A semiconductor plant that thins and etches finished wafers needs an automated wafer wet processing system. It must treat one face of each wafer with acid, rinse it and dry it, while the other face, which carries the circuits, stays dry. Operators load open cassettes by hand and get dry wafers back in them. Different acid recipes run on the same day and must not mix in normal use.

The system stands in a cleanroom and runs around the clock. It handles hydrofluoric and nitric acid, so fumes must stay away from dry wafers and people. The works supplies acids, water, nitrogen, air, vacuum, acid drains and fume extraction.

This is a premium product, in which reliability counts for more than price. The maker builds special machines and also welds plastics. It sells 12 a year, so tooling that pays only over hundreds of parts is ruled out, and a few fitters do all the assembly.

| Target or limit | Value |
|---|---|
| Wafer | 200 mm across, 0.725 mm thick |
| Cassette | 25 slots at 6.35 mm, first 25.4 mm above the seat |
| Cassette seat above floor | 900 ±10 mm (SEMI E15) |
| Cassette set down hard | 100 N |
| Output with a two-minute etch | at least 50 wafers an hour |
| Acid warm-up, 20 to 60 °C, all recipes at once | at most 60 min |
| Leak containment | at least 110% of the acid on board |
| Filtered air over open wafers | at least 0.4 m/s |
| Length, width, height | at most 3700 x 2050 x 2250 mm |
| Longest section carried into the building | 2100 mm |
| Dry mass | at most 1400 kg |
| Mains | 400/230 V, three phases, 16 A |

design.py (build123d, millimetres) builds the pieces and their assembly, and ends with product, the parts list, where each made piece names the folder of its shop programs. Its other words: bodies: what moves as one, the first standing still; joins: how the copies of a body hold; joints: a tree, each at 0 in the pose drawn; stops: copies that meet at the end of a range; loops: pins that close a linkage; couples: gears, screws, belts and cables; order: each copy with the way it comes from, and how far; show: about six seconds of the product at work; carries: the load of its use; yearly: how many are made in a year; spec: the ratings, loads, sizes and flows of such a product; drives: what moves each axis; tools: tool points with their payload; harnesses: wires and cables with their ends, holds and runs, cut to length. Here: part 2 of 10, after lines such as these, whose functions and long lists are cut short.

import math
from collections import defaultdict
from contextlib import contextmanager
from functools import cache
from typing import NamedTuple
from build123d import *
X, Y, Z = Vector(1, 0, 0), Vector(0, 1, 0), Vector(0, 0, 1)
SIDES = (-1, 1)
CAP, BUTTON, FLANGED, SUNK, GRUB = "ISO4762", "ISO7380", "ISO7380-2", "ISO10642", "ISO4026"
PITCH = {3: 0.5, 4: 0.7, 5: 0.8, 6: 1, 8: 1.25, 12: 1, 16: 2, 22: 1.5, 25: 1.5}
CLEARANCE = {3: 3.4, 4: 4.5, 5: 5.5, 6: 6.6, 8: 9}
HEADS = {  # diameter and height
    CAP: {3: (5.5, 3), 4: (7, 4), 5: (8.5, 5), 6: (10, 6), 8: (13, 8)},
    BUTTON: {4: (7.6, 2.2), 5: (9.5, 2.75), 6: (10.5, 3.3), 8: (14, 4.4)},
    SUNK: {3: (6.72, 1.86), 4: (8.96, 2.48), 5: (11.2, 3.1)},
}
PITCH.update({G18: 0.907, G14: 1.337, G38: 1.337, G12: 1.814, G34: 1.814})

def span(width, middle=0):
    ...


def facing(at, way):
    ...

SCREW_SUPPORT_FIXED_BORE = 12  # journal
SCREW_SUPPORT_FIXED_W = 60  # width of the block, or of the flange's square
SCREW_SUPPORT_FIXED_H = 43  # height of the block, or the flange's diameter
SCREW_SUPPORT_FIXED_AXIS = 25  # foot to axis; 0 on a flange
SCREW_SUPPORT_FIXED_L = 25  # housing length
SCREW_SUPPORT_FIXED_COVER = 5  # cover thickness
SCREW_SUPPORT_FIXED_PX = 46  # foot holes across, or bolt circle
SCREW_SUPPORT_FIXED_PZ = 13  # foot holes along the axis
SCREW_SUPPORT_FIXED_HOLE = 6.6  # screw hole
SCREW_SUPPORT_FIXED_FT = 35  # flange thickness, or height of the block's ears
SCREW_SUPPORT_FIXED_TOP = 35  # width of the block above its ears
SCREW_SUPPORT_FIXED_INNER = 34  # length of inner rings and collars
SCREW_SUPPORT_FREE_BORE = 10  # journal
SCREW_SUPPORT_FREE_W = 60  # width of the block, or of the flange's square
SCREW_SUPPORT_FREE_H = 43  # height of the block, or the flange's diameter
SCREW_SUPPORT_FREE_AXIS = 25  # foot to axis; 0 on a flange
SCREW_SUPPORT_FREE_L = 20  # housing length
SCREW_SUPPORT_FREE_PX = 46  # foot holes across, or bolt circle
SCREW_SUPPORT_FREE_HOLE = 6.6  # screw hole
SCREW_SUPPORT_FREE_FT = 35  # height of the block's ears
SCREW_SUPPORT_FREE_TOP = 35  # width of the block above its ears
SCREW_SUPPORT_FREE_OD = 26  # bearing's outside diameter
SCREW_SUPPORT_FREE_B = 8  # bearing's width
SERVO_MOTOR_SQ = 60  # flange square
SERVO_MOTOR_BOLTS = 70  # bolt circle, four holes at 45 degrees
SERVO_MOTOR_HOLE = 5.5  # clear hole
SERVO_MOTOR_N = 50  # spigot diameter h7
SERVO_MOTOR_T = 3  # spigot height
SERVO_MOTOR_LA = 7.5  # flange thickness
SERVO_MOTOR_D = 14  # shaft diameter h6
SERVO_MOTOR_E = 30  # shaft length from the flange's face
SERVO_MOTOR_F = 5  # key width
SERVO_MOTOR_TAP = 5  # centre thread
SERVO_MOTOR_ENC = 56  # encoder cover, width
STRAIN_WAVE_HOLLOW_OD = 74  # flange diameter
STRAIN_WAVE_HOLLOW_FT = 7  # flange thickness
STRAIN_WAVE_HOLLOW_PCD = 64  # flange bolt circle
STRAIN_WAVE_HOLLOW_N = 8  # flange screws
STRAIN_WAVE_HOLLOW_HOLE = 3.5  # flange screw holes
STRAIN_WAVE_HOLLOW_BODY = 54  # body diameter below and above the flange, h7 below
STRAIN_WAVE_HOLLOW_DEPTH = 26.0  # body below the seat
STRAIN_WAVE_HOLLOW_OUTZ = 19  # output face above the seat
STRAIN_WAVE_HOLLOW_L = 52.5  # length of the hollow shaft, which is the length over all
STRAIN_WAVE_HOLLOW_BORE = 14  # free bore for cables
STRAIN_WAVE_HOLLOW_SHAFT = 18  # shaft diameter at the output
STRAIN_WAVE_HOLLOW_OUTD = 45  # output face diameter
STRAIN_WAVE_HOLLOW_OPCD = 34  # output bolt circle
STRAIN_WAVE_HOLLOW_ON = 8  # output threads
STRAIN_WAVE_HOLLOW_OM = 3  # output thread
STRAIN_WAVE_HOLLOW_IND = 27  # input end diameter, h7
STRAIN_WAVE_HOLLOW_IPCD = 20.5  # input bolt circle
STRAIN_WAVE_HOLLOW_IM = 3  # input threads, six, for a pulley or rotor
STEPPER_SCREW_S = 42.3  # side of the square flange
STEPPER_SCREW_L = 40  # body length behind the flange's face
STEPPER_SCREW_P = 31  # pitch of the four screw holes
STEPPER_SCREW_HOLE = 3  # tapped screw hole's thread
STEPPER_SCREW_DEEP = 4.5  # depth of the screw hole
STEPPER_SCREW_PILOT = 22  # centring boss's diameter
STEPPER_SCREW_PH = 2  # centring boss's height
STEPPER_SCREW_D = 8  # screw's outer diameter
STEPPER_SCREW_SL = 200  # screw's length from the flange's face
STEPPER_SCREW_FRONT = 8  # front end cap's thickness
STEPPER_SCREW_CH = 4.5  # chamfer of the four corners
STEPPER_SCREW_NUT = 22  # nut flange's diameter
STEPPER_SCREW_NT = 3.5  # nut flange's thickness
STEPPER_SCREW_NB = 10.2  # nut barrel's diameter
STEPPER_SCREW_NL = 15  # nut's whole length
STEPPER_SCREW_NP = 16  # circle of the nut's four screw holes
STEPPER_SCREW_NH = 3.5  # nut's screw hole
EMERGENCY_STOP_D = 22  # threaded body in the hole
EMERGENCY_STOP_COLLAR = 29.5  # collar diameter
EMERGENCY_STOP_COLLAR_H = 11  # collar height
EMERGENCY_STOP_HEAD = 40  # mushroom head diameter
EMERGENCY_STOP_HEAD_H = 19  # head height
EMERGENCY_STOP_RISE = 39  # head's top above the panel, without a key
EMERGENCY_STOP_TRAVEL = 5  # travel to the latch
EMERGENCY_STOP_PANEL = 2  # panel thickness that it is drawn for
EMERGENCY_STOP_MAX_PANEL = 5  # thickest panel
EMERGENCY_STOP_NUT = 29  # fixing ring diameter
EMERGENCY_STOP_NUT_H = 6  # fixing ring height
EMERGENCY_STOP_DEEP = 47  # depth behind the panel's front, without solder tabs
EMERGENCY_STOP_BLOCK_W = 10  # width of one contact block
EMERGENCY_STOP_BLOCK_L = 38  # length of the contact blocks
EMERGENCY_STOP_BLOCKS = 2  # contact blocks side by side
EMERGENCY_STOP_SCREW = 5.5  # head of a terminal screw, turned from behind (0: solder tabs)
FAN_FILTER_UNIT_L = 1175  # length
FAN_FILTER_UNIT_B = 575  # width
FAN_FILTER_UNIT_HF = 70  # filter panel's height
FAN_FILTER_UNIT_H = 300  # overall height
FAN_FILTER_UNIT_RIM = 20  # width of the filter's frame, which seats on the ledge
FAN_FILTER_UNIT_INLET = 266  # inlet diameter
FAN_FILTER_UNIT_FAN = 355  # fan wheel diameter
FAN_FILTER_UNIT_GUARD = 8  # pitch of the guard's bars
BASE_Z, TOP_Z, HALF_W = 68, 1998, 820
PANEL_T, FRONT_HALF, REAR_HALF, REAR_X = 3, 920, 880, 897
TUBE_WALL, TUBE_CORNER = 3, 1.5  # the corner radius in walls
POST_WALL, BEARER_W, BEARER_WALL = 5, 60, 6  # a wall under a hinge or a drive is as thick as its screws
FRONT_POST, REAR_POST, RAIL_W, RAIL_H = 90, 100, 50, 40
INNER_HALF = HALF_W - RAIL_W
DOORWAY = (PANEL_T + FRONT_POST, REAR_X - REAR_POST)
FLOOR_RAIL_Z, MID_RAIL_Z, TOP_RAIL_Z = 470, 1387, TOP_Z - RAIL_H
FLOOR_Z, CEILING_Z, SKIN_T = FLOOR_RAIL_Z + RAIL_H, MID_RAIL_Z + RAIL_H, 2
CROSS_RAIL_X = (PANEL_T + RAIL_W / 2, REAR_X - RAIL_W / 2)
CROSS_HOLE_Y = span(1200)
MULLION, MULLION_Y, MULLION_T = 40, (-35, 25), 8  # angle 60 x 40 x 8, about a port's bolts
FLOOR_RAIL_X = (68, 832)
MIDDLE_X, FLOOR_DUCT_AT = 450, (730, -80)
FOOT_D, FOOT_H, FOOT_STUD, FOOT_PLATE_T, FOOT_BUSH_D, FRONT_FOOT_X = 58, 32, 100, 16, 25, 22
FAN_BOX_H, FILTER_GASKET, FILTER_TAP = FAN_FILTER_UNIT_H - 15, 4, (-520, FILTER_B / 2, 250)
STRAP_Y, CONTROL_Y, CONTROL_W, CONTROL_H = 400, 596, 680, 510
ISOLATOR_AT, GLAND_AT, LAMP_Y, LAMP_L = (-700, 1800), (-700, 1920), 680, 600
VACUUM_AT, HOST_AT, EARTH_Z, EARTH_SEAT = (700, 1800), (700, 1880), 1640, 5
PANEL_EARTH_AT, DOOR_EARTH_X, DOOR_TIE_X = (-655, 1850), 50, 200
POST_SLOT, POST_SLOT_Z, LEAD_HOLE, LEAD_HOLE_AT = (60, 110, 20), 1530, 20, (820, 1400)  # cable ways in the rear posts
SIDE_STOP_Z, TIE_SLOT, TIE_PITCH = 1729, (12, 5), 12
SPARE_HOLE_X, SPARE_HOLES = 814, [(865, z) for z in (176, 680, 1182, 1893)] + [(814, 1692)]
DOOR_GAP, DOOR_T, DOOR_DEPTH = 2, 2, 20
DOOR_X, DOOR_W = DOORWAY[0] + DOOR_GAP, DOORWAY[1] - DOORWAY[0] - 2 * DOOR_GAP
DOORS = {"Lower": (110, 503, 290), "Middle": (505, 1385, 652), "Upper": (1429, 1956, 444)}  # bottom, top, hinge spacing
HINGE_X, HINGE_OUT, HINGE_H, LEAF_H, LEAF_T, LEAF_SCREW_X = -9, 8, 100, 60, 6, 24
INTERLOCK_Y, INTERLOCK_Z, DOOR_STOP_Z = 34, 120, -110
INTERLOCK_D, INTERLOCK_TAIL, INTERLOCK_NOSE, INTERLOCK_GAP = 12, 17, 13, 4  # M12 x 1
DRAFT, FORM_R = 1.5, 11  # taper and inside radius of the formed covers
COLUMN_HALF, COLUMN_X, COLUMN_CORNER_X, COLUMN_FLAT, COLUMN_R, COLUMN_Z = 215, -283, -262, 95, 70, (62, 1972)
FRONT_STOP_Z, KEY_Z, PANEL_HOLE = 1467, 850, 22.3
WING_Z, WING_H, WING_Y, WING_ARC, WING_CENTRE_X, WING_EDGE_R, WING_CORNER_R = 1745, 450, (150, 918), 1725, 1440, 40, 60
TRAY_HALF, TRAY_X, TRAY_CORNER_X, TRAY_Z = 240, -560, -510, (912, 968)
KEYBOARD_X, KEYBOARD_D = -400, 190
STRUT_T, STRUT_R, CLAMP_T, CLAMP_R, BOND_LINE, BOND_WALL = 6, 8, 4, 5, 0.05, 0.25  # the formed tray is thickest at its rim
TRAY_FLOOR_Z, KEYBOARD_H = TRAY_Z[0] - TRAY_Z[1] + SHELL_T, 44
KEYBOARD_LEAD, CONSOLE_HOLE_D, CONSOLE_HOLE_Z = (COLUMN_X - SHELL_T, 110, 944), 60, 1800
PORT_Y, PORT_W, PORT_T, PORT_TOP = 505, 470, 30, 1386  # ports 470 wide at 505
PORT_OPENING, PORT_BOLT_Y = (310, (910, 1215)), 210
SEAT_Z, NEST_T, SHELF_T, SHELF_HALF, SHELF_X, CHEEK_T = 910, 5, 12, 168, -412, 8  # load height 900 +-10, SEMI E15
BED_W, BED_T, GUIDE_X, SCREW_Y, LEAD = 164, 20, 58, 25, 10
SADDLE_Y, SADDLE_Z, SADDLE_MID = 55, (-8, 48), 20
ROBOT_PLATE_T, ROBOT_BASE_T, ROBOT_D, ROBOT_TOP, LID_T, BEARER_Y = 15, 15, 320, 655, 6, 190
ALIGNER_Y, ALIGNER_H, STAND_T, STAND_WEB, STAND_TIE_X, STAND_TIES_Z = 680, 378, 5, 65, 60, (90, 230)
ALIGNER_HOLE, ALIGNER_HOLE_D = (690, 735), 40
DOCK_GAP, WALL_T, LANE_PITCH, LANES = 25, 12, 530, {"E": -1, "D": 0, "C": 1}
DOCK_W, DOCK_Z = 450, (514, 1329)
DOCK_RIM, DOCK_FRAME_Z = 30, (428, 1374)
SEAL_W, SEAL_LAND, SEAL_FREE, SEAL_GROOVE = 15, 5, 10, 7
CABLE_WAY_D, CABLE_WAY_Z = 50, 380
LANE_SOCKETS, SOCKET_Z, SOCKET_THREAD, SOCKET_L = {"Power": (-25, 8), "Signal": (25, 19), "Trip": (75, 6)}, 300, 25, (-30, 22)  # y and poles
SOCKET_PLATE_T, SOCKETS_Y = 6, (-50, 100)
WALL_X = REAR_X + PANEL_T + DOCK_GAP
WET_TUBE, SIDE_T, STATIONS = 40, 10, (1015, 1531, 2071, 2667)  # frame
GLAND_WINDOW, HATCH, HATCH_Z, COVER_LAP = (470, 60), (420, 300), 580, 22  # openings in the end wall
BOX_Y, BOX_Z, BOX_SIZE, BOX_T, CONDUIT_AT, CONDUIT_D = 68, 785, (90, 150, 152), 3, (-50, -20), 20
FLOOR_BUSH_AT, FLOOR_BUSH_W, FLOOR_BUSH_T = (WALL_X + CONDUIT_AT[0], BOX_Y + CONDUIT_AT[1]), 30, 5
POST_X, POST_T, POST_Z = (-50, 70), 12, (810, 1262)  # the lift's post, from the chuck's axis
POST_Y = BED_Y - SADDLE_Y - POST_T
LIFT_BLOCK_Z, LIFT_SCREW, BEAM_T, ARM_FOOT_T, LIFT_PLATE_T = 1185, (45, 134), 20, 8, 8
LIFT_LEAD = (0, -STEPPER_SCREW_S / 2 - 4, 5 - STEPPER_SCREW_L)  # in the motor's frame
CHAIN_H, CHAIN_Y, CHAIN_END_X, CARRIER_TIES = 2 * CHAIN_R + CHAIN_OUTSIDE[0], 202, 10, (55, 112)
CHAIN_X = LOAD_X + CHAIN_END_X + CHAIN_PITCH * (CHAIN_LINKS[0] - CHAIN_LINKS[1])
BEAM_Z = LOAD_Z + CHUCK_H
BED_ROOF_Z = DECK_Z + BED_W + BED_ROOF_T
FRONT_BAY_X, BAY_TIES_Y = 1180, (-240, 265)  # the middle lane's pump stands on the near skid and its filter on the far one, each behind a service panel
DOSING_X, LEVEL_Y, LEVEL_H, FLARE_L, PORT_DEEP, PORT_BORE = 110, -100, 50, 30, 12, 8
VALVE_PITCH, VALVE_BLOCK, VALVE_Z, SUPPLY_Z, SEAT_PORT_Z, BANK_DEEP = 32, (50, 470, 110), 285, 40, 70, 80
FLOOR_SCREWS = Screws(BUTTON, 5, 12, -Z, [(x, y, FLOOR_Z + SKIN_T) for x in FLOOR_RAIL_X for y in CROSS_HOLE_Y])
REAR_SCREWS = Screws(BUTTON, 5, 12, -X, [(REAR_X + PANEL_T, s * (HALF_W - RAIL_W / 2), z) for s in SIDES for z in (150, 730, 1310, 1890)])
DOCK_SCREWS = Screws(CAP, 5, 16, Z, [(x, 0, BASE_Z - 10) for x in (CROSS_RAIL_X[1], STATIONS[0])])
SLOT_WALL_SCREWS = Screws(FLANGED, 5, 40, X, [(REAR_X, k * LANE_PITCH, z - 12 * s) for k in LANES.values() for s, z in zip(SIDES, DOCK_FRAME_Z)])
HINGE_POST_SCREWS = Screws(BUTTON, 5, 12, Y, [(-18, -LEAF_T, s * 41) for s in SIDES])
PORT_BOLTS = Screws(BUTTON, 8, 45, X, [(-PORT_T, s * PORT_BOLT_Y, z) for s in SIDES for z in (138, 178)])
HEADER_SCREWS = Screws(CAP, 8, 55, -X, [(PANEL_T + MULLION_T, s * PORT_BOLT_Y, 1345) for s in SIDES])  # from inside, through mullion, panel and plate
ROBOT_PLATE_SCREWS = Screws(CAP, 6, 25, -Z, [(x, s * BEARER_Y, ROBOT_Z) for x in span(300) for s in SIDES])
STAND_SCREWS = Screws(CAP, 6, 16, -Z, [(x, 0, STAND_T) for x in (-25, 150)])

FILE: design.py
def door_place(door, side):
    """A door's frame: x from its hinged edge, y inward from its face, z from its middle. The far doors are the near ones turned over."""
    return Pos(DOOR_X, side * HALF_W, sum(DOORS[door][:2]) / 2) * Rot(90 + 90 * side, 0, 0)


def wing_place(side):
    return Pos(0, 0, WING_Z) * Rot(90 + 90 * side, 0, 0)


def hinge_places(door):
    return [Pos(HINGE_X, 0, z) for z in span(DOORS[door][2])]


STRAP_PLACES = [Pos(MIDDLE_X, s * STRAP_Y, CEILING_Z + PANEL_T) for s in SIDES]
CONTROL_PLACES = [Pos(MIDDLE_X, s * CONTROL_Y, CEILING_Z + PANEL_T) * Rot(0, 0, 90 + 90 * s) for s in SIDES]
CONTROL_FACE = Plane.XZ.location
INTERLOCK_AT = facing((DOOR_W + DOOR_GAP, INTERLOCK_Y, INTERLOCK_Z), -X)
LAMP_PLACES = [Pos(MIDDLE_X, s * LAMP_Y, CEILING_Z) for s in SIDES]
CHEEK_PLACES = [Pos(0, s * (SHELF_HALF - CHEEK_T / 2), 0) for s in SIDES]
BLOCK_PLACES = [Pos(s * GUIDE_X, 0, SADDLE_MID) for s in SIDES]
BOND_PLACES = [Pos(x, 0, BASE_Z) * Rot(180, 0, 0) for x in (CROSS_RAIL_X[1], STATIONS[0])]  # earth studs under both frames
STAND_AT = Pos(MIDDLE_X, ALIGNER_Y, FLOOR_Z + SKIN_T)
TRAY_AT = Pos(COLUMN_X, 0, TRAY_Z[1]) * Rot(0, -DRAFT, 0)
KEYBOARD_AT = TRAY_AT * Pos(KEYBOARD_X - COLUMN_X, 0, TRAY_FLOOR_Z + BOND_LINE + CLAMP_T)
BOX_AT = Pos(WALL_X, BOX_Y, BOX_Z)
GLAND_PLACES, HATCH_AT = [Pos(0, k * LANE_PITCH, VALVE_Z + SUPPLY_Z) for k in LANES.values()], Pos(0, 0, HATCH_Z)
BAY_PUMP_AT = Pos(FRONT_BAY_X, 0, 0) * Rot(0, 0, 90)
CHAIN_AT = Pos(CHAIN_X, CHAIN_Y, BED_ROOF_Z)
LIFT_BLOCK_AT = Pos(0, POST_Y, LIFT_BLOCK_Z) * Rot(0, 0, 180)
LIFT_MOTOR_AT = Pos(*LIFT_SCREW, POST_Z[1] + LIFT_PLATE_T) * Rot(180, 0, 0)
LIFT_NUT_AT = Pos(*LIFT_SCREW, BEAM_Z + BEAM_T)

# ---------------------------------------------------------------- Materials and finishes
WHITE_TUBE = ("mild steel S235", "#eef3ef paint")
WHITE_SHEET = ("steel DC01", "#eef3ef paint")
GALVANISED = ("galvanised steel DX51D", "zinc steel")
STAINLESS = ("stainless steel 304", "stainless steel")
ACID_PROOF = ("stainless steel 316", "#eef3ef paint")
ANODISED = ("aluminium 6061-T6", "anodised aluminium")
BLACK_ANODISED = ("aluminium 6061-T6", "black anodised aluminium")
CHAMPAGNE = ("aluminium 6061-T6", "#b3ab8c anodised aluminium")
EDGE_ANGLE = ("aluminium 6063-T6", "#c9c3a8 anodised aluminium")
COATED = ("aluminium 6061-T6", "light grey paint")
HOOD_SHEET = ("PC", "#3c4036 plastic")
BLUE_ABS = ("ABS", "#121a5c paint")
WHITE_PP = ("PP", "#e6ecf0 plastic")
PVDF = ("PVDF", "#e8dfc8 plastic")
CLEAR = ("acrylic", "clear")
BLUE_PANE = ("PC", "#5a5ac0 clear plastic")

# ---------------------------------------------------------------- Features, for use inside BuildPart
CUT, KEEP = Mode.SUBTRACT, Mode.INTERSECT
UP = (Align.CENTER, Align.CENTER, Align.MIN)
PIECES = {}


def block(x, y, z, mode=Mode.ADD, r=0, along=Z):
    """A rectangle extruded to fill three spans; r rounds the edges that run along one axis."""
    plane, u, v, w = (Plane.YZ, y, z, x) if along == X else (Plane.ZX, z, x, y) if along == Y else (Plane.XY, x, y, z)
    with BuildSketch(plane.offset(min(w))) as outline:
        with Locations((sum(u) / 2, sum(v) / 2)):
            Rectangle(abs(u[1] - u[0]), abs(v[1] - v[0]))
        if r:
            fillet(outline.vertices(), r)
    extrude(outline.sketch, amount=abs(w[1] - w[0]), mode=mode)


def rod(d, places, way, length, mode=Mode.ADD):
    with Locations(*[facing(p, way) for p in (places if isinstance(places, list) else [places])]):
        Cylinder(d / 2, length, align=UP, mode=mode)


def drill(d, places, way, depth):
    rod(d, places, way, depth, CUT)


def disc(d, z, mode=Mode.ADD, x=0, y=0):
    rod(d, (x, y, min(z)), Z, abs(z[1] - z[0]), mode)


def hexagon(flats, z):
    with BuildSketch(Plane.XY.offset(z[0])) as outline:
        RegularPolygon(flats / 2, 6, major_radius=False)
    extrude(outline.sketch, amount=z[1] - z[0])


def profile(points, plane=Plane.XY):
    """A sketch through (u, v) or (u, v, corner radius)."""
    with BuildSketch(plane) as outline:
        with BuildLine():
            Polyline(*[p[:2] for p in points], close=True)
        make_face()
        for u, v, r in (p for p in points if len(p) > 2 and p[2]):
            fillet(outline.vertices().sort_by_distance((u, v, 0))[0], r)
    return outline.sketch


def prism(points, plane, reach, mode=Mode.ADD):
    """A profile extruded over a span of the plane's normal."""
    extrude(profile(points, plane.offset(min(reach))), amount=abs(reach[1] - reach[0]), dir=plane.z_dir, mode=mode)


def turned(points, mode=Mode.ADD):
    """A profile of (radius, z), revolved about z."""
    revolve(profile(points, Plane.XZ), Axis.Z, mode=mode)


def folded(path, t, r, plane, reach):
    """Sheet of thickness t, folded at right angles along its mid line, with inside radius r."""
    points = [Vector(*p) for p in path]
    normals = [Z.cross((b - a).normalized()) for a, b in zip(points, points[1:])]
    faces = {s: [] for s in SIDES}
    for p, before, after in zip(points, [Vector(), *normals], [*normals, Vector()]):
        turn = round(before.cross(after).Z)
        for s in SIDES:
            q = p + (before + after) * (s * t / 2)
            faces[s].append((q.X, q.Y, abs(turn) * (r if turn == s else r + t)))
    prism(faces[-1] + faces[1][::-1], plane, reach)


def tube(x, y, z, along, wall=TUBE_WALL):
    block(x, y, z, r=TUBE_CORNER * wall, along=along)
    inside = [s if axis == along else (s[0] + wall, s[1] - wall) for s, axis in zip((x, y, z), (X, Y, Z))]
    block(*inside, CUT, (TUBE_CORNER - 1) * wall, along)


def clear(*sets):
    """Clearance holes for sets of screws."""
    for s in sets:
        drill(CLEARANCE[s.d], s.places, s.way, s.length)
        if s.kind == SUNK:
            across, high = HEADS[SUNK][s.d]
            with Locations(*[facing(p, s.way) for p in s.places]):
                Cone(across / 2, s.d / 2, high, align=UP, mode=CUT)


def counterbore(s, depth):
    clear(s)
    drill(HEADS[s.kind][s.d][0] + 1, s.places, -s.way, depth)


def tap(*sets):
    """Tapped holes that end three pitches past the screws' tips."""
    for s in sets:
        drill(s.d, s.places, s.way, s.length + 3 * PITCH[s.d])


def pipe_port(size, places, way, depth, bore=PORT_BORE):
    """A tapped port, on whose floor a fitting seats the tube's flared end, and the passage behind it."""
    drill(size, places, way, PORT_DEEP)
    drill(bore, places, way, depth)


def tie_slots(places, along, through, depth):
    """Two slots at each place, which leave a bridge for a cable tie."""
    for p in places:
        with BuildSketch(Plane(p, x_dir=along, z_dir=through)) as slots:
            with GridLocations(1, TIE_PITCH, 1, 2):
                SlotOverall(*TIE_SLOT)
        extrude(slots.sketch, amount=depth, mode=CUT)


def thread(d, start, end, male=False, pitch=None):
    return {"male": male, "d": d, "pitch": pitch or PITCH[d], "from": list(start), "to": list(end)}


def threads(s, grip):
    """The tapped holes of a bought piece, whose face lies grip under the heads."""
    return [thread(s.d, Vector(p) + s.way * grip, Vector(p) + s.way * (s.length + 2 * PITCH[s.d])) for p in s.places]


def made(name, stuff, **more):
    PIECES[name] = {"folder": name.lower().replace(" ", "_"), "material": stuff[0], "finish": stuff[1], **more}
    return cache


def bought(name, sold_as, material=None, finish=None, grams=None, **more):
    data = {"bought": sold_as, "material": material, "finish": finish, "grams": grams, **more}
    PIECES[name] = {key: value for key, value in data.items() if value}
    return cache


def plain_nut(d, flats, high, sides=6):
    with BuildPart() as nut:
        with BuildSketch():
            RegularPolygon(flats / 2, sides, major_radius=False)
            Circle(d / 2, mode=CUT)
        extrude(amount=high)
    return nut.part


@cache
def make_screw(kind, d, length):
    across, high = HEADS.get(kind, {}).get(d, (d, 0))
    with BuildPart() as screw:
        if kind == CAP:
            turned([(0, -length), (d / 2, -length), (d / 2, 0), (across / 2, 0), (across / 2, high), (0, high)])
        elif kind == BUTTON:
            turned([(0, -length), (d / 2, -length), (d / 2, 0), (across / 2, 0), (across / 2, 0.2 * high), (0.38 * across, 0.7 * high), (0.42 * d, high), (0, high)])
        elif kind == SUNK:
            turned([(0, -length), (d / 2, -length), (d / 2, -high), (across / 2, 0), (0, 0)])
        else:
            disc(d, (-length, 0))
        with BuildSketch(Plane.XY.offset(high if kind in (CAP, BUTTON) else 0)):
            RegularPolygon({CAP: 0.4, GRUB: 0.25}.get(kind, 0.3) * d, 6, major_radius=False)
        extrude(amount=-0.4 * d, mode=CUT)
    return screw.part


for length in (20, 40):
    bought(f"Flanged screw M5x{length}", f"button head screw with collar, ISO 7380-2, M5 x {length}", "stainless steel 316", "stainless steel", 2 + length // 8,
           threads=[thread(5, (0, 0, -length), (0, 0, 0), True)])


@cache
def make_flanged_screw(length):
    """Its collar spreads the force over a plastic panel or a wide hole."""
    shank = make_screw(BUTTON, 5, length + 1)
    with BuildPart() as screw:
        with Locations((0, 0, 1)):
            add(shank)
        disc(11.8, (0, 1))
    return screw.part


# ================================================================ Units as sold, to their data sheets
@cache
def make_screw_support_fixed_housing():
    top = (Align.CENTER, Align.CENTER, Align.MAX)
    with BuildPart() as housing:
        with Locations((0, -SCREW_SUPPORT_FIXED_AXIS, -2)):
            Box(SCREW_SUPPORT_FIXED_W, SCREW_SUPPORT_FIXED_FT, SCREW_SUPPORT_FIXED_L, align=(Align.CENTER, Align.MIN, Align.MAX))
            Box(SCREW_SUPPORT_FIXED_TOP, SCREW_SUPPORT_FIXED_H, SCREW_SUPPORT_FIXED_L, align=(Align.CENTER, Align.MIN, Align.MAX))
        with Locations((0, 0, -2 - SCREW_SUPPORT_FIXED_L)):
            Box(SCREW_SUPPORT_FIXED_TOP - 2, min(SCREW_SUPPORT_FIXED_TOP - 2, 2 * (SCREW_SUPPORT_FIXED_H - SCREW_SUPPORT_FIXED_AXIS) - 2), SCREW_SUPPORT_FIXED_COVER, align=top)
        with Locations(*[Location((x * SCREW_SUPPORT_FIXED_PX / 2, 0, -2 - SCREW_SUPPORT_FIXED_L / 2 + z * SCREW_SUPPORT_FIXED_PZ / 2), (90, 0, 0)) for x in (-1, 1) for z in (-1, 1)]):
            Cylinder(SCREW_SUPPORT_FIXED_HOLE / 2, 3 * SCREW_SUPPORT_FIXED_H, mode=Mode.SUBTRACT)
        Cylinder(0.7 * SCREW_SUPPORT_FIXED_BORE + 1.55, 4 * SCREW_SUPPORT_FIXED_L, mode=Mode.SUBTRACT)
    return housing.part


@cache
def make_screw_support_fixed_inner():
    with BuildPart() as inner:
        Cylinder(0.7 * SCREW_SUPPORT_FIXED_BORE + 1.5, SCREW_SUPPORT_FIXED_INNER, align=(Align.CENTER, Align.CENTER, Align.MAX))  # collars and inner rings
        Cylinder(SCREW_SUPPORT_FIXED_BORE / 2, 3 * SCREW_SUPPORT_FIXED_INNER, mode=Mode.SUBTRACT)
    return inner.part


@cache
def make_screw_support_free_housing():
    low = (Align.CENTER, Align.CENTER, Align.MIN)
    with BuildPart() as housing:
        with Locations((0, -SCREW_SUPPORT_FREE_AXIS, 0)):
            Box(SCREW_SUPPORT_FREE_W, SCREW_SUPPORT_FREE_FT, SCREW_SUPPORT_FREE_L, align=(Align.CENTER, Align.MIN, Align.CENTER))
            Box(SCREW_SUPPORT_FREE_TOP, SCREW_SUPPORT_FREE_H, SCREW_SUPPORT_FREE_L, align=(Align.CENTER, Align.MIN, Align.CENTER))
        with Locations(*[Location((x * SCREW_SUPPORT_FREE_PX / 2, 0, 0), (90, 0, 0)) for x in (-1, 1)]):
            Cylinder(SCREW_SUPPORT_FREE_HOLE / 2, 3 * SCREW_SUPPORT_FREE_H, mode=Mode.SUBTRACT)
        Cylinder(SCREW_SUPPORT_FREE_OD / 2 + 0.03, 3 * SCREW_SUPPORT_FREE_L, mode=Mode.SUBTRACT)
    return housing.part


@cache
def make_screw_support_free_bearing():
    with BuildPart() as bearing:
        Cylinder(SCREW_SUPPORT_FREE_OD / 2, SCREW_SUPPORT_FREE_B)
        chamfer(bearing.edges(), 0.4)
        with Locations((0, 0, SCREW_SUPPORT_FREE_B / 2), (0, 0, -SCREW_SUPPORT_FREE_B / 2)):  # the shields
            Torus((SCREW_SUPPORT_FREE_OD + SCREW_SUPPORT_FREE_BORE) / 4, 0.08 * (SCREW_SUPPORT_FREE_OD - SCREW_SUPPORT_FREE_BORE), mode=Mode.SUBTRACT)
        Cylinder(SCREW_SUPPORT_FREE_BORE / 2, 2 * SCREW_SUPPORT_FREE_B, mode=Mode.SUBTRACT)
    return bearing.part


@cache
def make_servo_motor_housing(length):
    top = (Align.CENTER, Align.CENTER, Align.MAX)
    with BuildPart() as housing:
        Box(SERVO_MOTOR_SQ, SERVO_MOTOR_SQ, length - 0.3 * SERVO_MOTOR_ENC, align=top)
        chamfer(housing.edges().filter_by(Axis.Z), 0.06 * SERVO_MOTOR_SQ)
        with Locations((0, 0, -SERVO_MOTOR_LA)):
            with PolarLocations(SERVO_MOTOR_BOLTS / 2, 4, 45):
                Cylinder(SERVO_MOTOR_HOLE, length, align=top, mode=Mode.SUBTRACT)  # room for the screws
        with Locations((0, 0, 0.3 * SERVO_MOTOR_ENC - length)):
            Box(SERVO_MOTOR_ENC, SERVO_MOTOR_ENC, 0.3 * SERVO_MOTOR_ENC, align=top)  # encoder cover
        with Locations((0, 0, SERVO_MOTOR_T / 2)):
            Cylinder(SERVO_MOTOR_N / 2, SERVO_MOTOR_T)
        with PolarLocations(SERVO_MOTOR_BOLTS / 2, 4, 45):
            Cylinder(SERVO_MOTOR_HOLE / 2, 3 * SERVO_MOTOR_LA, mode=Mode.SUBTRACT)
        with Locations((0, SERVO_MOTOR_SQ / 2, -0.55 * length), (0, SERVO_MOTOR_SQ / 2, 0.45 * SERVO_MOTOR_ENC - length)):
            Box(0.3 * SERVO_MOTOR_SQ, 0.3 * SERVO_MOTOR_SQ, 0.2 * SERVO_MOTOR_ENC)  # plug bases
        with Locations((0, 0, SERVO_MOTOR_T)):
            Cylinder(SERVO_MOTOR_D / 2 + 0.1, SERVO_MOTOR_T + 0.8 * length, align=top, mode=Mode.SUBTRACT)
    return housing.part


@cache
def make_servo_motor_shaft(length):
    with BuildPart() as shaft:
        with Locations((0, 0, SERVO_MOTOR_E)):
            Cylinder(SERVO_MOTOR_D / 2, SERVO_MOTOR_E + 0.75 * length, align=(Align.CENTER, Align.CENTER, Align.MAX))
        chamfer(shaft.edges().group_by(Axis.Z)[-1], SERVO_MOTOR_D * 0.04)
        with Locations((0, SERVO_MOTOR_D / 2 + 0.4 * SERVO_MOTOR_F, 0.58 * SERVO_MOTOR_E)):
            Box(SERVO_MOTOR_F, SERVO_MOTOR_D / 2, 0.6 * SERVO_MOTOR_E, align=(Align.CENTER, Align.MAX, Align.CENTER))  # key
        with Locations((0, 0, SERVO_MOTOR_E)):
            Cylinder(SERVO_MOTOR_TAP / 2, 4 * SERVO_MOTOR_TAP, mode=Mode.SUBTRACT)
    return shaft.part


@cache
def make_strain_wave_hollow_housing():
    up = (Align.CENTER, Align.CENTER, Align.MIN)
    with BuildPart() as case:
        with Locations((0, 0, -STRAIN_WAVE_HOLLOW_DEPTH)):
            Cylinder(STRAIN_WAVE_HOLLOW_BODY / 2, STRAIN_WAVE_HOLLOW_DEPTH + STRAIN_WAVE_HOLLOW_OUTZ - 1, align=up)
        chamfer(case.edges().filter_by(GeomType.CIRCLE), 0.8)
        Cylinder(STRAIN_WAVE_HOLLOW_OD / 2, STRAIN_WAVE_HOLLOW_FT, align=up)
        with Locations((0, 0, STRAIN_WAVE_HOLLOW_FT)):
            with PolarLocations(STRAIN_WAVE_HOLLOW_PCD / 2, STRAIN_WAVE_HOLLOW_N):
                Hole(STRAIN_WAVE_HOLLOW_HOLE / 2, STRAIN_WAVE_HOLLOW_FT)
        with BuildSketch(Plane.XY.offset(0.2 * STRAIN_WAVE_HOLLOW_DEPTH - STRAIN_WAVE_HOLLOW_DEPTH)):  # joint of the input cover
            Circle(STRAIN_WAVE_HOLLOW_BODY / 2 + 1)
            Circle(STRAIN_WAVE_HOLLOW_BODY / 2 - 0.4, mode=Mode.SUBTRACT)
        extrude(amount=0.5, mode=Mode.SUBTRACT)
        with Locations((0, 0, -STRAIN_WAVE_HOLLOW_DEPTH)):
            with PolarLocations(0.43 * STRAIN_WAVE_HOLLOW_BODY, 6, start_angle=30):  # sunk screws of the cover
                Cylinder(0.035 * STRAIN_WAVE_HOLLOW_BODY, 4, mode=Mode.SUBTRACT)
        with Locations((0, 0, 2)):  # the output turns in here, on its rollers
            Cylinder(STRAIN_WAVE_HOLLOW_OUTD / 2 + 0.45, STRAIN_WAVE_HOLLOW_OUTZ, align=up, mode=Mode.SUBTRACT)
        Hole(STRAIN_WAVE_HOLLOW_SHAFT / 2 + 0.45)
    return case.part


@cache
def make_strain_wave_hollow_output():
    with BuildPart() as disc:
        with Locations((0, 0, 2.3)):
            Cylinder(STRAIN_WAVE_HOLLOW_OUTD / 2, STRAIN_WAVE_HOLLOW_OUTZ - 2.3, align=(Align.CENTER, Align.CENTER, Align.MIN))
        chamfer(disc.edges().filter_by(GeomType.CIRCLE), 0.5)
        with Locations((0, 0, STRAIN_WAVE_HOLLOW_OUTZ)):
            with PolarLocations(STRAIN_WAVE_HOLLOW_OPCD / 2, STRAIN_WAVE_HOLLOW_ON):
                Hole(STRAIN_WAVE_HOLLOW_OM / 2, 1.5 * STRAIN_WAVE_HOLLOW_OM)
            Cylinder(STRAIN_WAVE_HOLLOW_SHAFT / 2 + 2.5, 2, mode=Mode.SUBTRACT)  # seat of the shaft's seal
        Hole(STRAIN_WAVE_HOLLOW_SHAFT / 2 + 0.45)
    return disc.part


@cache
def make_strain_wave_hollow_input_shaft():
    low, up = STRAIN_WAVE_HOLLOW_OUTZ + 1 - STRAIN_WAVE_HOLLOW_L, (Align.CENTER, Align.CENTER, Align.MIN)
    with BuildPart() as shaft:
        with Locations((0, 0, low)):
            Cylinder(STRAIN_WAVE_HOLLOW_SHAFT / 2, STRAIN_WAVE_HOLLOW_L, align=up)
            Cylinder(STRAIN_WAVE_HOLLOW_IND / 2, -STRAIN_WAVE_HOLLOW_DEPTH - 0.4 - low, align=up)
        with Locations((0, 0, low)):
            with PolarLocations(STRAIN_WAVE_HOLLOW_IPCD / 2, 6):
                Cylinder(STRAIN_WAVE_HOLLOW_IM / 2, 9, mode=Mode.SUBTRACT)
        Hole(STRAIN_WAVE_HOLLOW_BORE / 2)
        chamfer(shaft.faces().sort_by(Axis.Z)[-1].edges(), 0.5)
    return shaft.part


@cache
def make_stepper_screw_case():
    with BuildPart() as case:
        with Locations((0, 0, -STEPPER_SCREW_L / 2)):
            Box(STEPPER_SCREW_S, STEPPER_SCREW_S, STEPPER_SCREW_L)
        chamfer(case.edges().filter_by(Axis.Z), STEPPER_SCREW_CH)
        with Locations((0, 0, STEPPER_SCREW_PH / 2)):
            Cylinder(STEPPER_SCREW_PILOT / 2, STEPPER_SCREW_PH)
        with Locations((0, 0, STEPPER_SCREW_PH)):
            Hole(STEPPER_SCREW_D / 2 + 0.1, STEPPER_SCREW_PH + STEPPER_SCREW_FRONT - 1)
        with Locations(*[(x, y, 0) for x in (-STEPPER_SCREW_P / 2, STEPPER_SCREW_P / 2) for y in (-STEPPER_SCREW_P / 2, STEPPER_SCREW_P / 2)]):
            Hole(STEPPER_SCREW_HOLE / 2, STEPPER_SCREW_DEEP)
        with Locations(*[(x, y, -STEPPER_SCREW_L + 0.6) for x in (-STEPPER_SCREW_P / 2, STEPPER_SCREW_P / 2) for y in (-STEPPER_SCREW_P / 2, STEPPER_SCREW_P / 2)]):
            Cylinder((STEPPER_SCREW_S - STEPPER_SCREW_P) / 4, 1.2, mode=Mode.SUBTRACT)  # the case screws' heads lie in these
        rod(7, LIFT_LEAD, Y, 5)  # the potted lead's gland
    return case.part


@cache
def make_stepper_screw_screw():
    low = 1.2 - STEPPER_SCREW_FRONT
    with BuildPart() as screw:
        with Locations((0, 0, (STEPPER_SCREW_SL + low) / 2)):
            Cylinder(STEPPER_SCREW_D / 2, STEPPER_SCREW_SL - low)
        chamfer(screw.edges().group_by(Axis.Z)[-1], 0.8)
    return screw.part


@cache
def make_stepper_screw_nut():
    mid = (STEPPER_SCREW_SL + STEPPER_SCREW_PH) / 2
    with BuildPart() as nut:
        with Locations((0, 0, mid)):
            Cylinder(STEPPER_SCREW_NB / 2, STEPPER_SCREW_NL)
        with Locations((0, 0, mid + STEPPER_SCREW_NL / 2 - 1.5 - STEPPER_SCREW_NT / 2)):
            Cylinder(STEPPER_SCREW_NUT / 2, STEPPER_SCREW_NT)
            with PolarLocations(STEPPER_SCREW_NP / 2, 4):
                Cylinder(STEPPER_SCREW_NH / 2, STEPPER_SCREW_NT, mode=Mode.SUBTRACT)
        with Locations((0, 0, mid)):
            Cylinder(STEPPER_SCREW_D / 2 + 0.05, STEPPER_SCREW_NL, mode=Mode.SUBTRACT)
    return nut.part


@cache
def make_emergency_stop_body():
    with BuildPart() as body:
        Cylinder(EMERGENCY_STOP_COLLAR / 2, EMERGENCY_STOP_COLLAR_H, align=(Align.CENTER, Align.CENTER, Align.MIN))
        fillet(body.edges().group_by(Axis.Z)[-1], 1.2)
        Cylinder(EMERGENCY_STOP_D / 2, EMERGENCY_STOP_MAX_PANEL + EMERGENCY_STOP_NUT_H + 2, rotation=(180, 0, 0), align=(Align.CENTER, Align.CENTER, Align.MIN))
        with Locations((0, 0, EMERGENCY_STOP_COLLAR_H)):
            Cylinder(0.41 * EMERGENCY_STOP_D + 0.15, 2 * EMERGENCY_STOP_TRAVEL + 2, mode=Mode.SUBTRACT)  # the head's stem slides here
    return body.part


@cache
def make_emergency_stop_head():
    with BuildPart() as head:
        with Locations((0, 0, EMERGENCY_STOP_RISE - EMERGENCY_STOP_HEAD_H / 2)):
            Cylinder(EMERGENCY_STOP_HEAD / 2, EMERGENCY_STOP_HEAD_H)
        fillet(head.edges().group_by(Axis.Z)[-1], 0.5 * EMERGENCY_STOP_HEAD_H)
        fillet(head.edges().group_by(Axis.Z)[0], 1.5)
        with Locations((0, 0, EMERGENCY_STOP_COLLAR_H - 0.8)):
            Cylinder(0.41 * EMERGENCY_STOP_D, EMERGENCY_STOP_RISE - EMERGENCY_STOP_COLLAR_H - 2, align=(Align.CENTER, Align.CENTER, Align.MIN))
        with BuildSketch(Plane.XY.offset(EMERGENCY_STOP_RISE)):  # arrows that show the way to turn
            for a in (0, 120, 240):
                SlotArc(CenterArc((0, 0), 0.19 * EMERGENCY_STOP_HEAD, a, 60), 0.035 * EMERGENCY_STOP_HEAD)
                with Locations(Location((0.19 * EMERGENCY_STOP_HEAD * math.cos(math.radians(a)), 0.19 * EMERGENCY_STOP_HEAD * math.sin(math.radians(a)), 0), (0, 0, a + 30))):
                    RegularPolygon(0.07 * EMERGENCY_STOP_HEAD, 3)
        extrude(amount=-0.7, mode=Mode.SUBTRACT)
    return head.part


@cache
def make_emergency_stop_nut():
    with BuildPart() as nut:
        with Locations((0, 0, -EMERGENCY_STOP_PANEL - EMERGENCY_STOP_NUT_H / 2)):
            Cylinder(EMERGENCY_STOP_NUT / 2, EMERGENCY_STOP_NUT_H)
            with PolarLocations(EMERGENCY_STOP_NUT / 2, 12):
                Cylinder(0.05 * EMERGENCY_STOP_NUT, EMERGENCY_STOP_NUT_H, mode=Mode.SUBTRACT)
            Cylinder(EMERGENCY_STOP_D / 2, EMERGENCY_STOP_NUT_H, mode=Mode.SUBTRACT)
    return nut.part

@cache
def make_emergency_stop_contacts():
    top = -EMERGENCY_STOP_MAX_PANEL - EMERGENCY_STOP_NUT_H - 2
    with BuildPart() as contacts:
        with Locations((0, 0, top - 3)):
            Box(EMERGENCY_STOP_COLLAR, EMERGENCY_STOP_COLLAR, 6)  # coupling on the body's end
        fillet(contacts.edges().filter_by(Axis.Z), 2)
        with Locations((0, 0, (top - 6 - EMERGENCY_STOP_DEEP) / 2)):
            with GridLocations(EMERGENCY_STOP_BLOCK_W, 0, EMERGENCY_STOP_BLOCKS, 1):
                Box(EMERGENCY_STOP_BLOCK_W - 0.3, EMERGENCY_STOP_BLOCK_L, EMERGENCY_STOP_DEEP + top - 6)
        with GridLocations(EMERGENCY_STOP_BLOCK_W, EMERGENCY_STOP_BLOCK_L, EMERGENCY_STOP_BLOCKS, 2):
            with Locations((0, 0, 8 - EMERGENCY_STOP_DEEP)):
                Box(4.5, 12, 4.5, mode=Mode.SUBTRACT)  # the wire goes in at the block's end
        with GridLocations(EMERGENCY_STOP_BLOCK_W, EMERGENCY_STOP_BLOCK_L - 10, EMERGENCY_STOP_BLOCKS, 2):
            with Locations((0, 0, -EMERGENCY_STOP_DEEP)):
                Cylinder(EMERGENCY_STOP_SCREW / 2 + 0.5, 6, mode=Mode.SUBTRACT)
            with Locations((0, 0, 2.2 - EMERGENCY_STOP_DEEP)):
                Cylinder(EMERGENCY_STOP_SCREW / 2, 2.4)  # terminal screw, sunk
            with Locations((0, 0, 1 - EMERGENCY_STOP_DEEP)):
                Box(EMERGENCY_STOP_SCREW, 1, 1.6, mode=Mode.SUBTRACT)
    return contacts.part


@cache
def make_fan_filter_unit_filter():
    low = (Align.CENTER, Align.CENTER, Align.MIN)
    with BuildPart() as panel:
        Box(FAN_FILTER_UNIT_L, FAN_FILTER_UNIT_B, FAN_FILTER_UNIT_HF, align=low)
        Box(FAN_FILTER_UNIT_L - 2 * FAN_FILTER_UNIT_RIM, FAN_FILTER_UNIT_B - 2 * FAN_FILTER_UNIT_RIM, FAN_FILTER_UNIT_HF, align=low, mode=Mode.SUBTRACT)
        with Locations((0, 0, 10)):
            Box(FAN_FILTER_UNIT_L - 2 * FAN_FILTER_UNIT_RIM, FAN_FILTER_UNIT_B - 2 * FAN_FILTER_UNIT_RIM, 3, align=low)
            with GridLocations(50, 1, int((FAN_FILTER_UNIT_L - 2 * FAN_FILTER_UNIT_RIM) // 50), 1):
                Box(2, FAN_FILTER_UNIT_B - 2 * FAN_FILTER_UNIT_RIM, FAN_FILTER_UNIT_HF - 20, align=low)
    return panel.part


@cache
def make_fan_filter_unit_box():
    low = (Align.CENTER, Align.CENTER, Align.MIN)
    with BuildPart() as box:
        with Locations((0, 0, FAN_FILTER_UNIT_HF)):
            Box(FAN_FILTER_UNIT_L, FAN_FILTER_UNIT_B, FAN_FILTER_UNIT_H - FAN_FILTER_UNIT_HF - 15, align=low)
            Cylinder(FAN_FILTER_UNIT_INLET / 2 + 20, FAN_FILTER_UNIT_H - FAN_FILTER_UNIT_HF, align=low)  # inlet ring
            Box(FAN_FILTER_UNIT_L - 2.4, FAN_FILTER_UNIT_B - 2.4, FAN_FILTER_UNIT_H - FAN_FILTER_UNIT_HF - 16.2, align=low, mode=Mode.SUBTRACT)
            Cylinder(FAN_FILTER_UNIT_INLET / 2, FAN_FILTER_UNIT_H, align=low, mode=Mode.SUBTRACT)
        with BuildSketch(Plane.XY.offset(FAN_FILTER_UNIT_H - 4)):
            with GridLocations(1, FAN_FILTER_UNIT_GUARD, 1, FAN_FILTER_UNIT_INLET // FAN_FILTER_UNIT_GUARD):
                Rectangle(FAN_FILTER_UNIT_INLET + 20, 3)
            Circle(FAN_FILTER_UNIT_INLET / 2 + 5, mode=Mode.INTERSECT)
        extrude(amount=3)  # guard
        with Locations((0, 0, FAN_FILTER_UNIT_HF + 30)):
            Box(FAN_FILTER_UNIT_L - 2, 60, 4, align=low)  # the motor's bridge
            Cylinder(45, 50, align=low)
        with Locations((FAN_FILTER_UNIT_L / 2 - 50, 0, FAN_FILTER_UNIT_H - 15.5)):
            Box(70, 110, 15, align=low)  # speed control
        socket("fitting", FILTER_TAP, Y)
    return box.part


@cache
def make_fan_filter_unit_fan():
    low, z = (Align.CENTER, Align.CENTER, Align.MIN), FAN_FILTER_UNIT_HF + 80.3
    with BuildPart() as fan:
        with BuildSketch(Plane.XY.offset(z)):
            with PolarLocations(0.4 * FAN_FILTER_UNIT_FAN, 7):
                Rectangle(0.26 * FAN_FILTER_UNIT_FAN, 2.5, rotation=55)
        extrude(amount=FAN_FILTER_UNIT_H - 24 - z)  # blades
        with Locations((0, 0, z)):
            Cylinder(FAN_FILTER_UNIT_FAN / 2, 2.5, align=low)
            Cylinder(46, 40, align=low)  # the motor's rotor
        with Locations((0, 0, FAN_FILTER_UNIT_H - 25)):
            Cylinder(FAN_FILTER_UNIT_FAN / 2, 2, align=low)
            Cylinder(0.36 * FAN_FILTER_UNIT_FAN, 2, align=low, mode=Mode.SUBTRACT)
    return fan.part


# ================================================================ Front cabinet: frame and panels
def post_place(x, side):
    return Pos(x, side * (HALF_W - RAIL_W / 2), BASE_Z)


FRONT_POST_X, REAR_POST_X = PANEL_T + FRONT_POST / 2, REAR_X - REAR_POST / 2
POST_HINGE_HOLES = HINGE_POST_SCREWS.moved(*[door_place(door, -1) * at for door in DOORS for at in hinge_places(door)]).places


@made("Front post", WHITE_TUBE)
def make_front_post():
    with BuildPart() as post:
        tube(span(FRONT_POST), span(RAIL_W), (0, TOP_Z - BASE_Z), Z, POST_WALL)
        drill(5, [(p.X - FRONT_POST_X, -RAIL_W / 2, p.Z - BASE_Z) for p in POST_HINGE_HOLES], Y, RAIL_W)  # both walls: it serves either side
    return post.part


def rear_post(side):
    own, face = post_place(REAR_POST_X, side).inverse(), side * RAIL_W / 2
    spare = [(SPARE_HOLE_X, p.Z) for p in POST_HINGE_HOLES] + SPARE_HOLES
    with BuildPart() as post:
        tube(span(REAR_POST), span(RAIL_W), (0, TOP_Z - BASE_Z), Z)
        drill(5, [(x - REAR_POST_X, face, z - BASE_Z) for x, z in spare], Y * -side, TUBE_WALL)  # for hanging the doors the other way
        drill(PANEL_HOLE, (0, face, SIDE_STOP_Z - BASE_Z), Y * -side, TUBE_WALL)
        drill(CABLE_WAY_D, (0, -face, SIDE_STOP_Z - BASE_Z), Y * side, TUBE_WALL)  # for the stop button's contacts
        for z in (CABLE_WAY_Z, POST_SLOT_Z):
            block(span(POST_SLOT[0]), (-face, 0), span(POST_SLOT[1], z - BASE_Z), CUT, POST_SLOT[2], Y)
        drill(LEAD_HOLE, (LEAD_HOLE_AT[0] - REAR_POST_X, -face, LEAD_HOLE_AT[1] - BASE_Z), Y * side, TUBE_WALL)
        drill(INTERLOCK_D, [(own * door_place(door, side) * INTERLOCK_AT).position for door in DOORS], X, TUBE_WALL)
        tap(REAR_SCREWS.moved(own))
    return post.part


@made("Near rear post", WHITE_TUBE)
def make_near_rear_post():
    return rear_post(-1)


@made("Far rear post", WHITE_TUBE)
def make_far_rear_post():
    return rear_post(1)


@made("Side rail", WHITE_TUBE)
def make_side_rail():
    with BuildPart() as rail:
        tube(span(DOORWAY[1] - DOORWAY[0]), span(RAIL_W), span(RAIL_H), X)
        drill(8, [(DOOR_TIE_X - sum(DOORWAY) / 2, RAIL_W / 2, z) for z in span(16)], -Y, TUBE_WALL)  # for a cable tie
    return rail.part


def drive_bearer(length, screws):
    with BuildPart() as bearer:
        tube(span(length), span(BEARER_W), (0, RAIL_H), X, BEARER_WALL)
        tap(screws)
    return bearer.part


@made("Robot bearer", WHITE_TUBE)
def make_robot_bearer():
    return drive_bearer(CROSS_RAIL_X[1] - CROSS_RAIL_X[0] - RAIL_W, ROBOT_PLATE_SCREWS.moved(Pos(0, -BEARER_Y, -BASE_Z)))


@made("Aligner bearer", WHITE_TUBE)
def make_aligner_bearer():
    return drive_bearer(FLOOR_RAIL_X[1] - FLOOR_RAIL_X[0] - RAIL_W, STAND_SCREWS.moved(Pos(0, 0, RAIL_H + SKIN_T)))


@made("Cross rail", WHITE_TUBE)
def make_cross_rail():
    with BuildPart() as rail:
        tube(span(RAIL_W), span(2 * INNER_HALF), span(RAIL_H), Y)
        drill(5, [(0, y, RAIL_H / 2) for y in CROSS_HOLE_Y], -Z, TUBE_WALL)
    return rail.part


@made("Mullion", WHITE_TUBE)
def make_mullion():
    own, (heel, toe), t = Pos(-PANEL_T, -PORT_BOLT_Y, -BASE_Z - RAIL_H), MULLION_Y, MULLION_T
    with BuildPart() as mullion:
        prism([(0, heel), (MULLION, heel), (MULLION, heel + t), (t, heel + t), (t, toe), (0, toe)], Plane.XY, (0, MID_RAIL_Z - BASE_Z - RAIL_H))
        tap(PORT_BOLTS.moved(own))
        clear(HEADER_SCREWS.moved(own))
    return mullion.part


def foot_plate(post, wall, x):
    """It plugs a post's lower end."""
    with BuildPart() as plate:
        block(span(post - 2 * wall), span(RAIL_W - 2 * wall), (0, FOOT_PLATE_T), r=3)
        disc(16, (0, FOOT_PLATE_T), CUT, x=x)
    return plate.part


@made("Front foot plate", WHITE_TUBE)
def make_front_foot_plate():
    return foot_plate(FRONT_POST, POST_WALL, FRONT_FOOT_X - FRONT_POST_X)


@made("Rear foot plate", WHITE_TUBE)
def make_rear_foot_plate():
    return foot_plate(REAR_POST, TUBE_WALL, 0)


@bought("Levelling foot", "levelling foot M16, solid base 58, 1000 kg", "zinc steel", "#bfbc98 zinc steel", 700, threads=[thread(16, (0, 0, FOOT_H + 8), (0, 0, FOOT_STUD), True)])
def make_levelling_foot():
    with BuildPart() as foot:
        turned([(0, 0), (FOOT_D / 2, 0), (FOOT_D / 2, FOOT_H - 6), (14, FOOT_H), (8, FOOT_H), (8, FOOT_STUD), (0, FOOT_STUD)])
        with BuildSketch(Plane.XY.offset(FOOT_H)):
            RegularPolygon(9.5, 6, major_radius=False)
        extrude(amount=8)
    return foot.part


@bought("Foot nut", "ISO4035 M16")
def make_foot_nut():
    return plain_nut(16, 24, 8)


@made("Front panel", WHITE_SHEET)
def make_front_panel():
    with BuildPart() as panel:
        block((0, PANEL_T), span(2 * FRONT_HALF), (BASE_Z, TOP_Z + SKIN_T), r=2, along=X)
        for s in SIDES:
            block((0, PANEL_T), span(PORT_OPENING[0], s * PORT_Y), PORT_OPENING[1], CUT, 12, X)
            clear(*(screws.moved(Pos(0, s * PORT_Y, 0)) for screws in (PORT_BOLTS, HEADER_SCREWS)))
            drill(9, [(0, s * y, z) for y in (752, 795) for z in (86, 212)], X, PANEL_T)  # for floor anchors
        block((0, PANEL_T), span(200), (160, 300), CUT, 12, X)  # air leaves through the column's vents
        drill(CONSOLE_HOLE_D, (0, 0, CONSOLE_HOLE_Z), X, PANEL_T)  # the console's cables
    return panel.part


@made("Port blank", WHITE_SHEET)
def make_port_blank():
    with BuildPart() as blank:
        block((-SKIN_T, 0), span(450), (0, 88), r=3, along=X)
    return blank.part


def slot_wall_screw_holes():
    """They are wide enough for what the two cabinets stand out of line."""
    drill(8, [(0, y, z) for _, y, z in SLOT_WALL_SCREWS.places], X, DOCK_GAP)


@made("Rear panel", WHITE_SHEET)
def make_rear_panel():
    with BuildPart() as panel:
        block((0, PANEL_T), span(2 * REAR_HALF), (BASE_Z, TOP_Z + SKIN_T), r=2, along=X)
        for k in LANES.values():
            block((0, PANEL_T), span(DOCK_W, k * LANE_PITCH), DOCK_Z, CUT, 6, X)
            block((0, PANEL_T), [k * LANE_PITCH + y for y in SOCKETS_Y], span(50, SOCKET_Z), CUT, 20, X)
        for s in SIDES:
            block((0, PANEL_T), span(8, s * 846), (1275, 1420), CUT, 3, X)  # strap slots
        drill(PANEL_HOLE, [(0, *ISOLATOR_AT), (0, *GLAND_AT)], X, PANEL_T)
        drill(12, [(0, *VACUUM_AT), (0, *HOST_AT)], X, PANEL_T)  # M12 x 1
        clear(REAR_SCREWS.moved(Pos(-REAR_X, 0, 0)))
        slot_wall_screw_holes()
    return panel.part


bought("Console grommet", "open grommet 54, hole 60, panel 3", "rubber EPDM", "black rubber", 8)
bought("Floor grommet", "open grommet 34, hole 40, panel 2", "rubber EPDM", "black rubber", 5)


@cache
def make_open_grommet(hole, panel):
    r = hole / 2
    with BuildPart() as grommet:
        turned([(r - 3, -3, 1.5), (r + 5, -3, 1.5), (r + 5, 0), (r + 0.05, 0), (r + 0.05, panel), (r + 0.8, panel), (r - 1, panel + 3), (r - 3, panel + 3, 1.5)])
    return grommet.part


def dock_seal_outline(plane, room=0):
    """A strip round the three openings, and one over each seam between the slot walls."""
    half, high, strip = LANE_PITCH + DOCK_W / 2 + SEAL_LAND - room, DOCK_Z[1] - DOCK_Z[0] + 2 * (SEAL_LAND - room), SEAL_W + 2 * room
    with BuildSketch(plane) as outline:
        Rectangle(2 * (half + strip), high + 2 * strip)
        Rectangle(2 * half, high, mode=CUT)
        with GridLocations(LANE_PITCH, 1, 2, 1):
            Rectangle(SEAL_W + strip, high)
        fillet(outline.vertices(), 10 + room)
    return outline.sketch


@made("Dock frame", ("PVC", "#eef3ef plastic"))
def make_dock_frame():
    """It lines the three openings between the cabinets. The slot walls are drawn onto its face, so its groove sets the seal's squeeze."""
    with BuildPart() as frame:
        block((0, DOCK_GAP), span(2 * (LANE_PITCH + DOCK_RIM) + DOCK_W), DOCK_FRAME_Z, r=10, along=X)
        for k in LANES.values():
            block((0, DOCK_GAP), span(DOCK_W, k * LANE_PITCH), DOCK_Z, CUT, 8, X)
        extrude(dock_seal_outline(Plane((DOCK_GAP, 0, sum(DOCK_Z) / 2), x_dir=Y, z_dir=X), 1), amount=-SEAL_GROOVE, mode=CUT)
        slot_wall_screw_holes()
    return frame.part


@made("Dock seal", ("foam", "white plastic"))
def make_dock_seal():
    with BuildPart() as seal:
        extrude(dock_seal_outline(Plane.YZ), amount=SEAL_FREE)
    return seal.part


@made("Dock bar", WHITE_TUBE)
def make_dock_bar():
    with BuildPart() as bar:
        block((-15, STATIONS[0] - CROSS_RAIL_X[1] + 15), span(40), (-10, 0), r=5)
        clear(DOCK_SCREWS.moved(Pos(-CROSS_RAIL_X[1], 0, -BASE_Z)))
    return bar.part


@made("Floor", STAINLESS)
def make_floor():
    own = Pos(-MIDDLE_X, 0, -FLOOR_Z)
    slots = [(110 * (i - 2.5), 40 * j) for i in range(6) for j in range(-18, 16)]
    with BuildPart() as floor:
        with BuildSketch():
            with Locations((20, 0)):
                Rectangle(850, 2 * INNER_HALF - 6)
            Circle(ROBOT_D / 2 + 3, mode=CUT)
            with Locations(*[(x, y) for x, y in slots if math.hypot(abs(x) - 45, y) > ROBOT_D / 2 + 25]):
                SlotOverall(90, 10, mode=CUT)
            with Locations((ALIGNER_HOLE[0] - MIDDLE_X, ALIGNER_HOLE[1])):
                Circle(ALIGNER_HOLE_D / 2, mode=CUT)
            with Locations(*[(FLOOR_BUSH_AT[0] - MIDDLE_X, FLOOR_BUSH_AT[1] + k * LANE_PITCH) for k in LANES.values()]):
                Circle(CONDUIT_D / 2, mode=CUT)
        extrude(amount=SKIN_T)
        clear(FLOOR_SCREWS.moved(own), STAND_SCREWS.moved(own * STAND_AT))
    return floor.part


@made("Floor bush", ("PVC", "black plastic"))
def make_floor_bush():
    """Its three collars rise through the floor under the conduits, and keep the shutters' cables off the sheet's edge"""
    holes = [(0, k * LANE_PITCH, -FLOOR_BUSH_T) for k in LANES.values()]
    with BuildPart() as bush:
        block(span(FLOOR_BUSH_W), span(2 * LANE_PITCH + FLOOR_BUSH_W), (-FLOOR_BUSH_T, 0), r=5)
        rod(CONDUIT_D - 1, holes, Z, 2 * FLOOR_BUSH_T)
        drill(CONDUIT_D - 5, holes, Z, 2 * FLOOR_BUSH_T)
    return bush.part
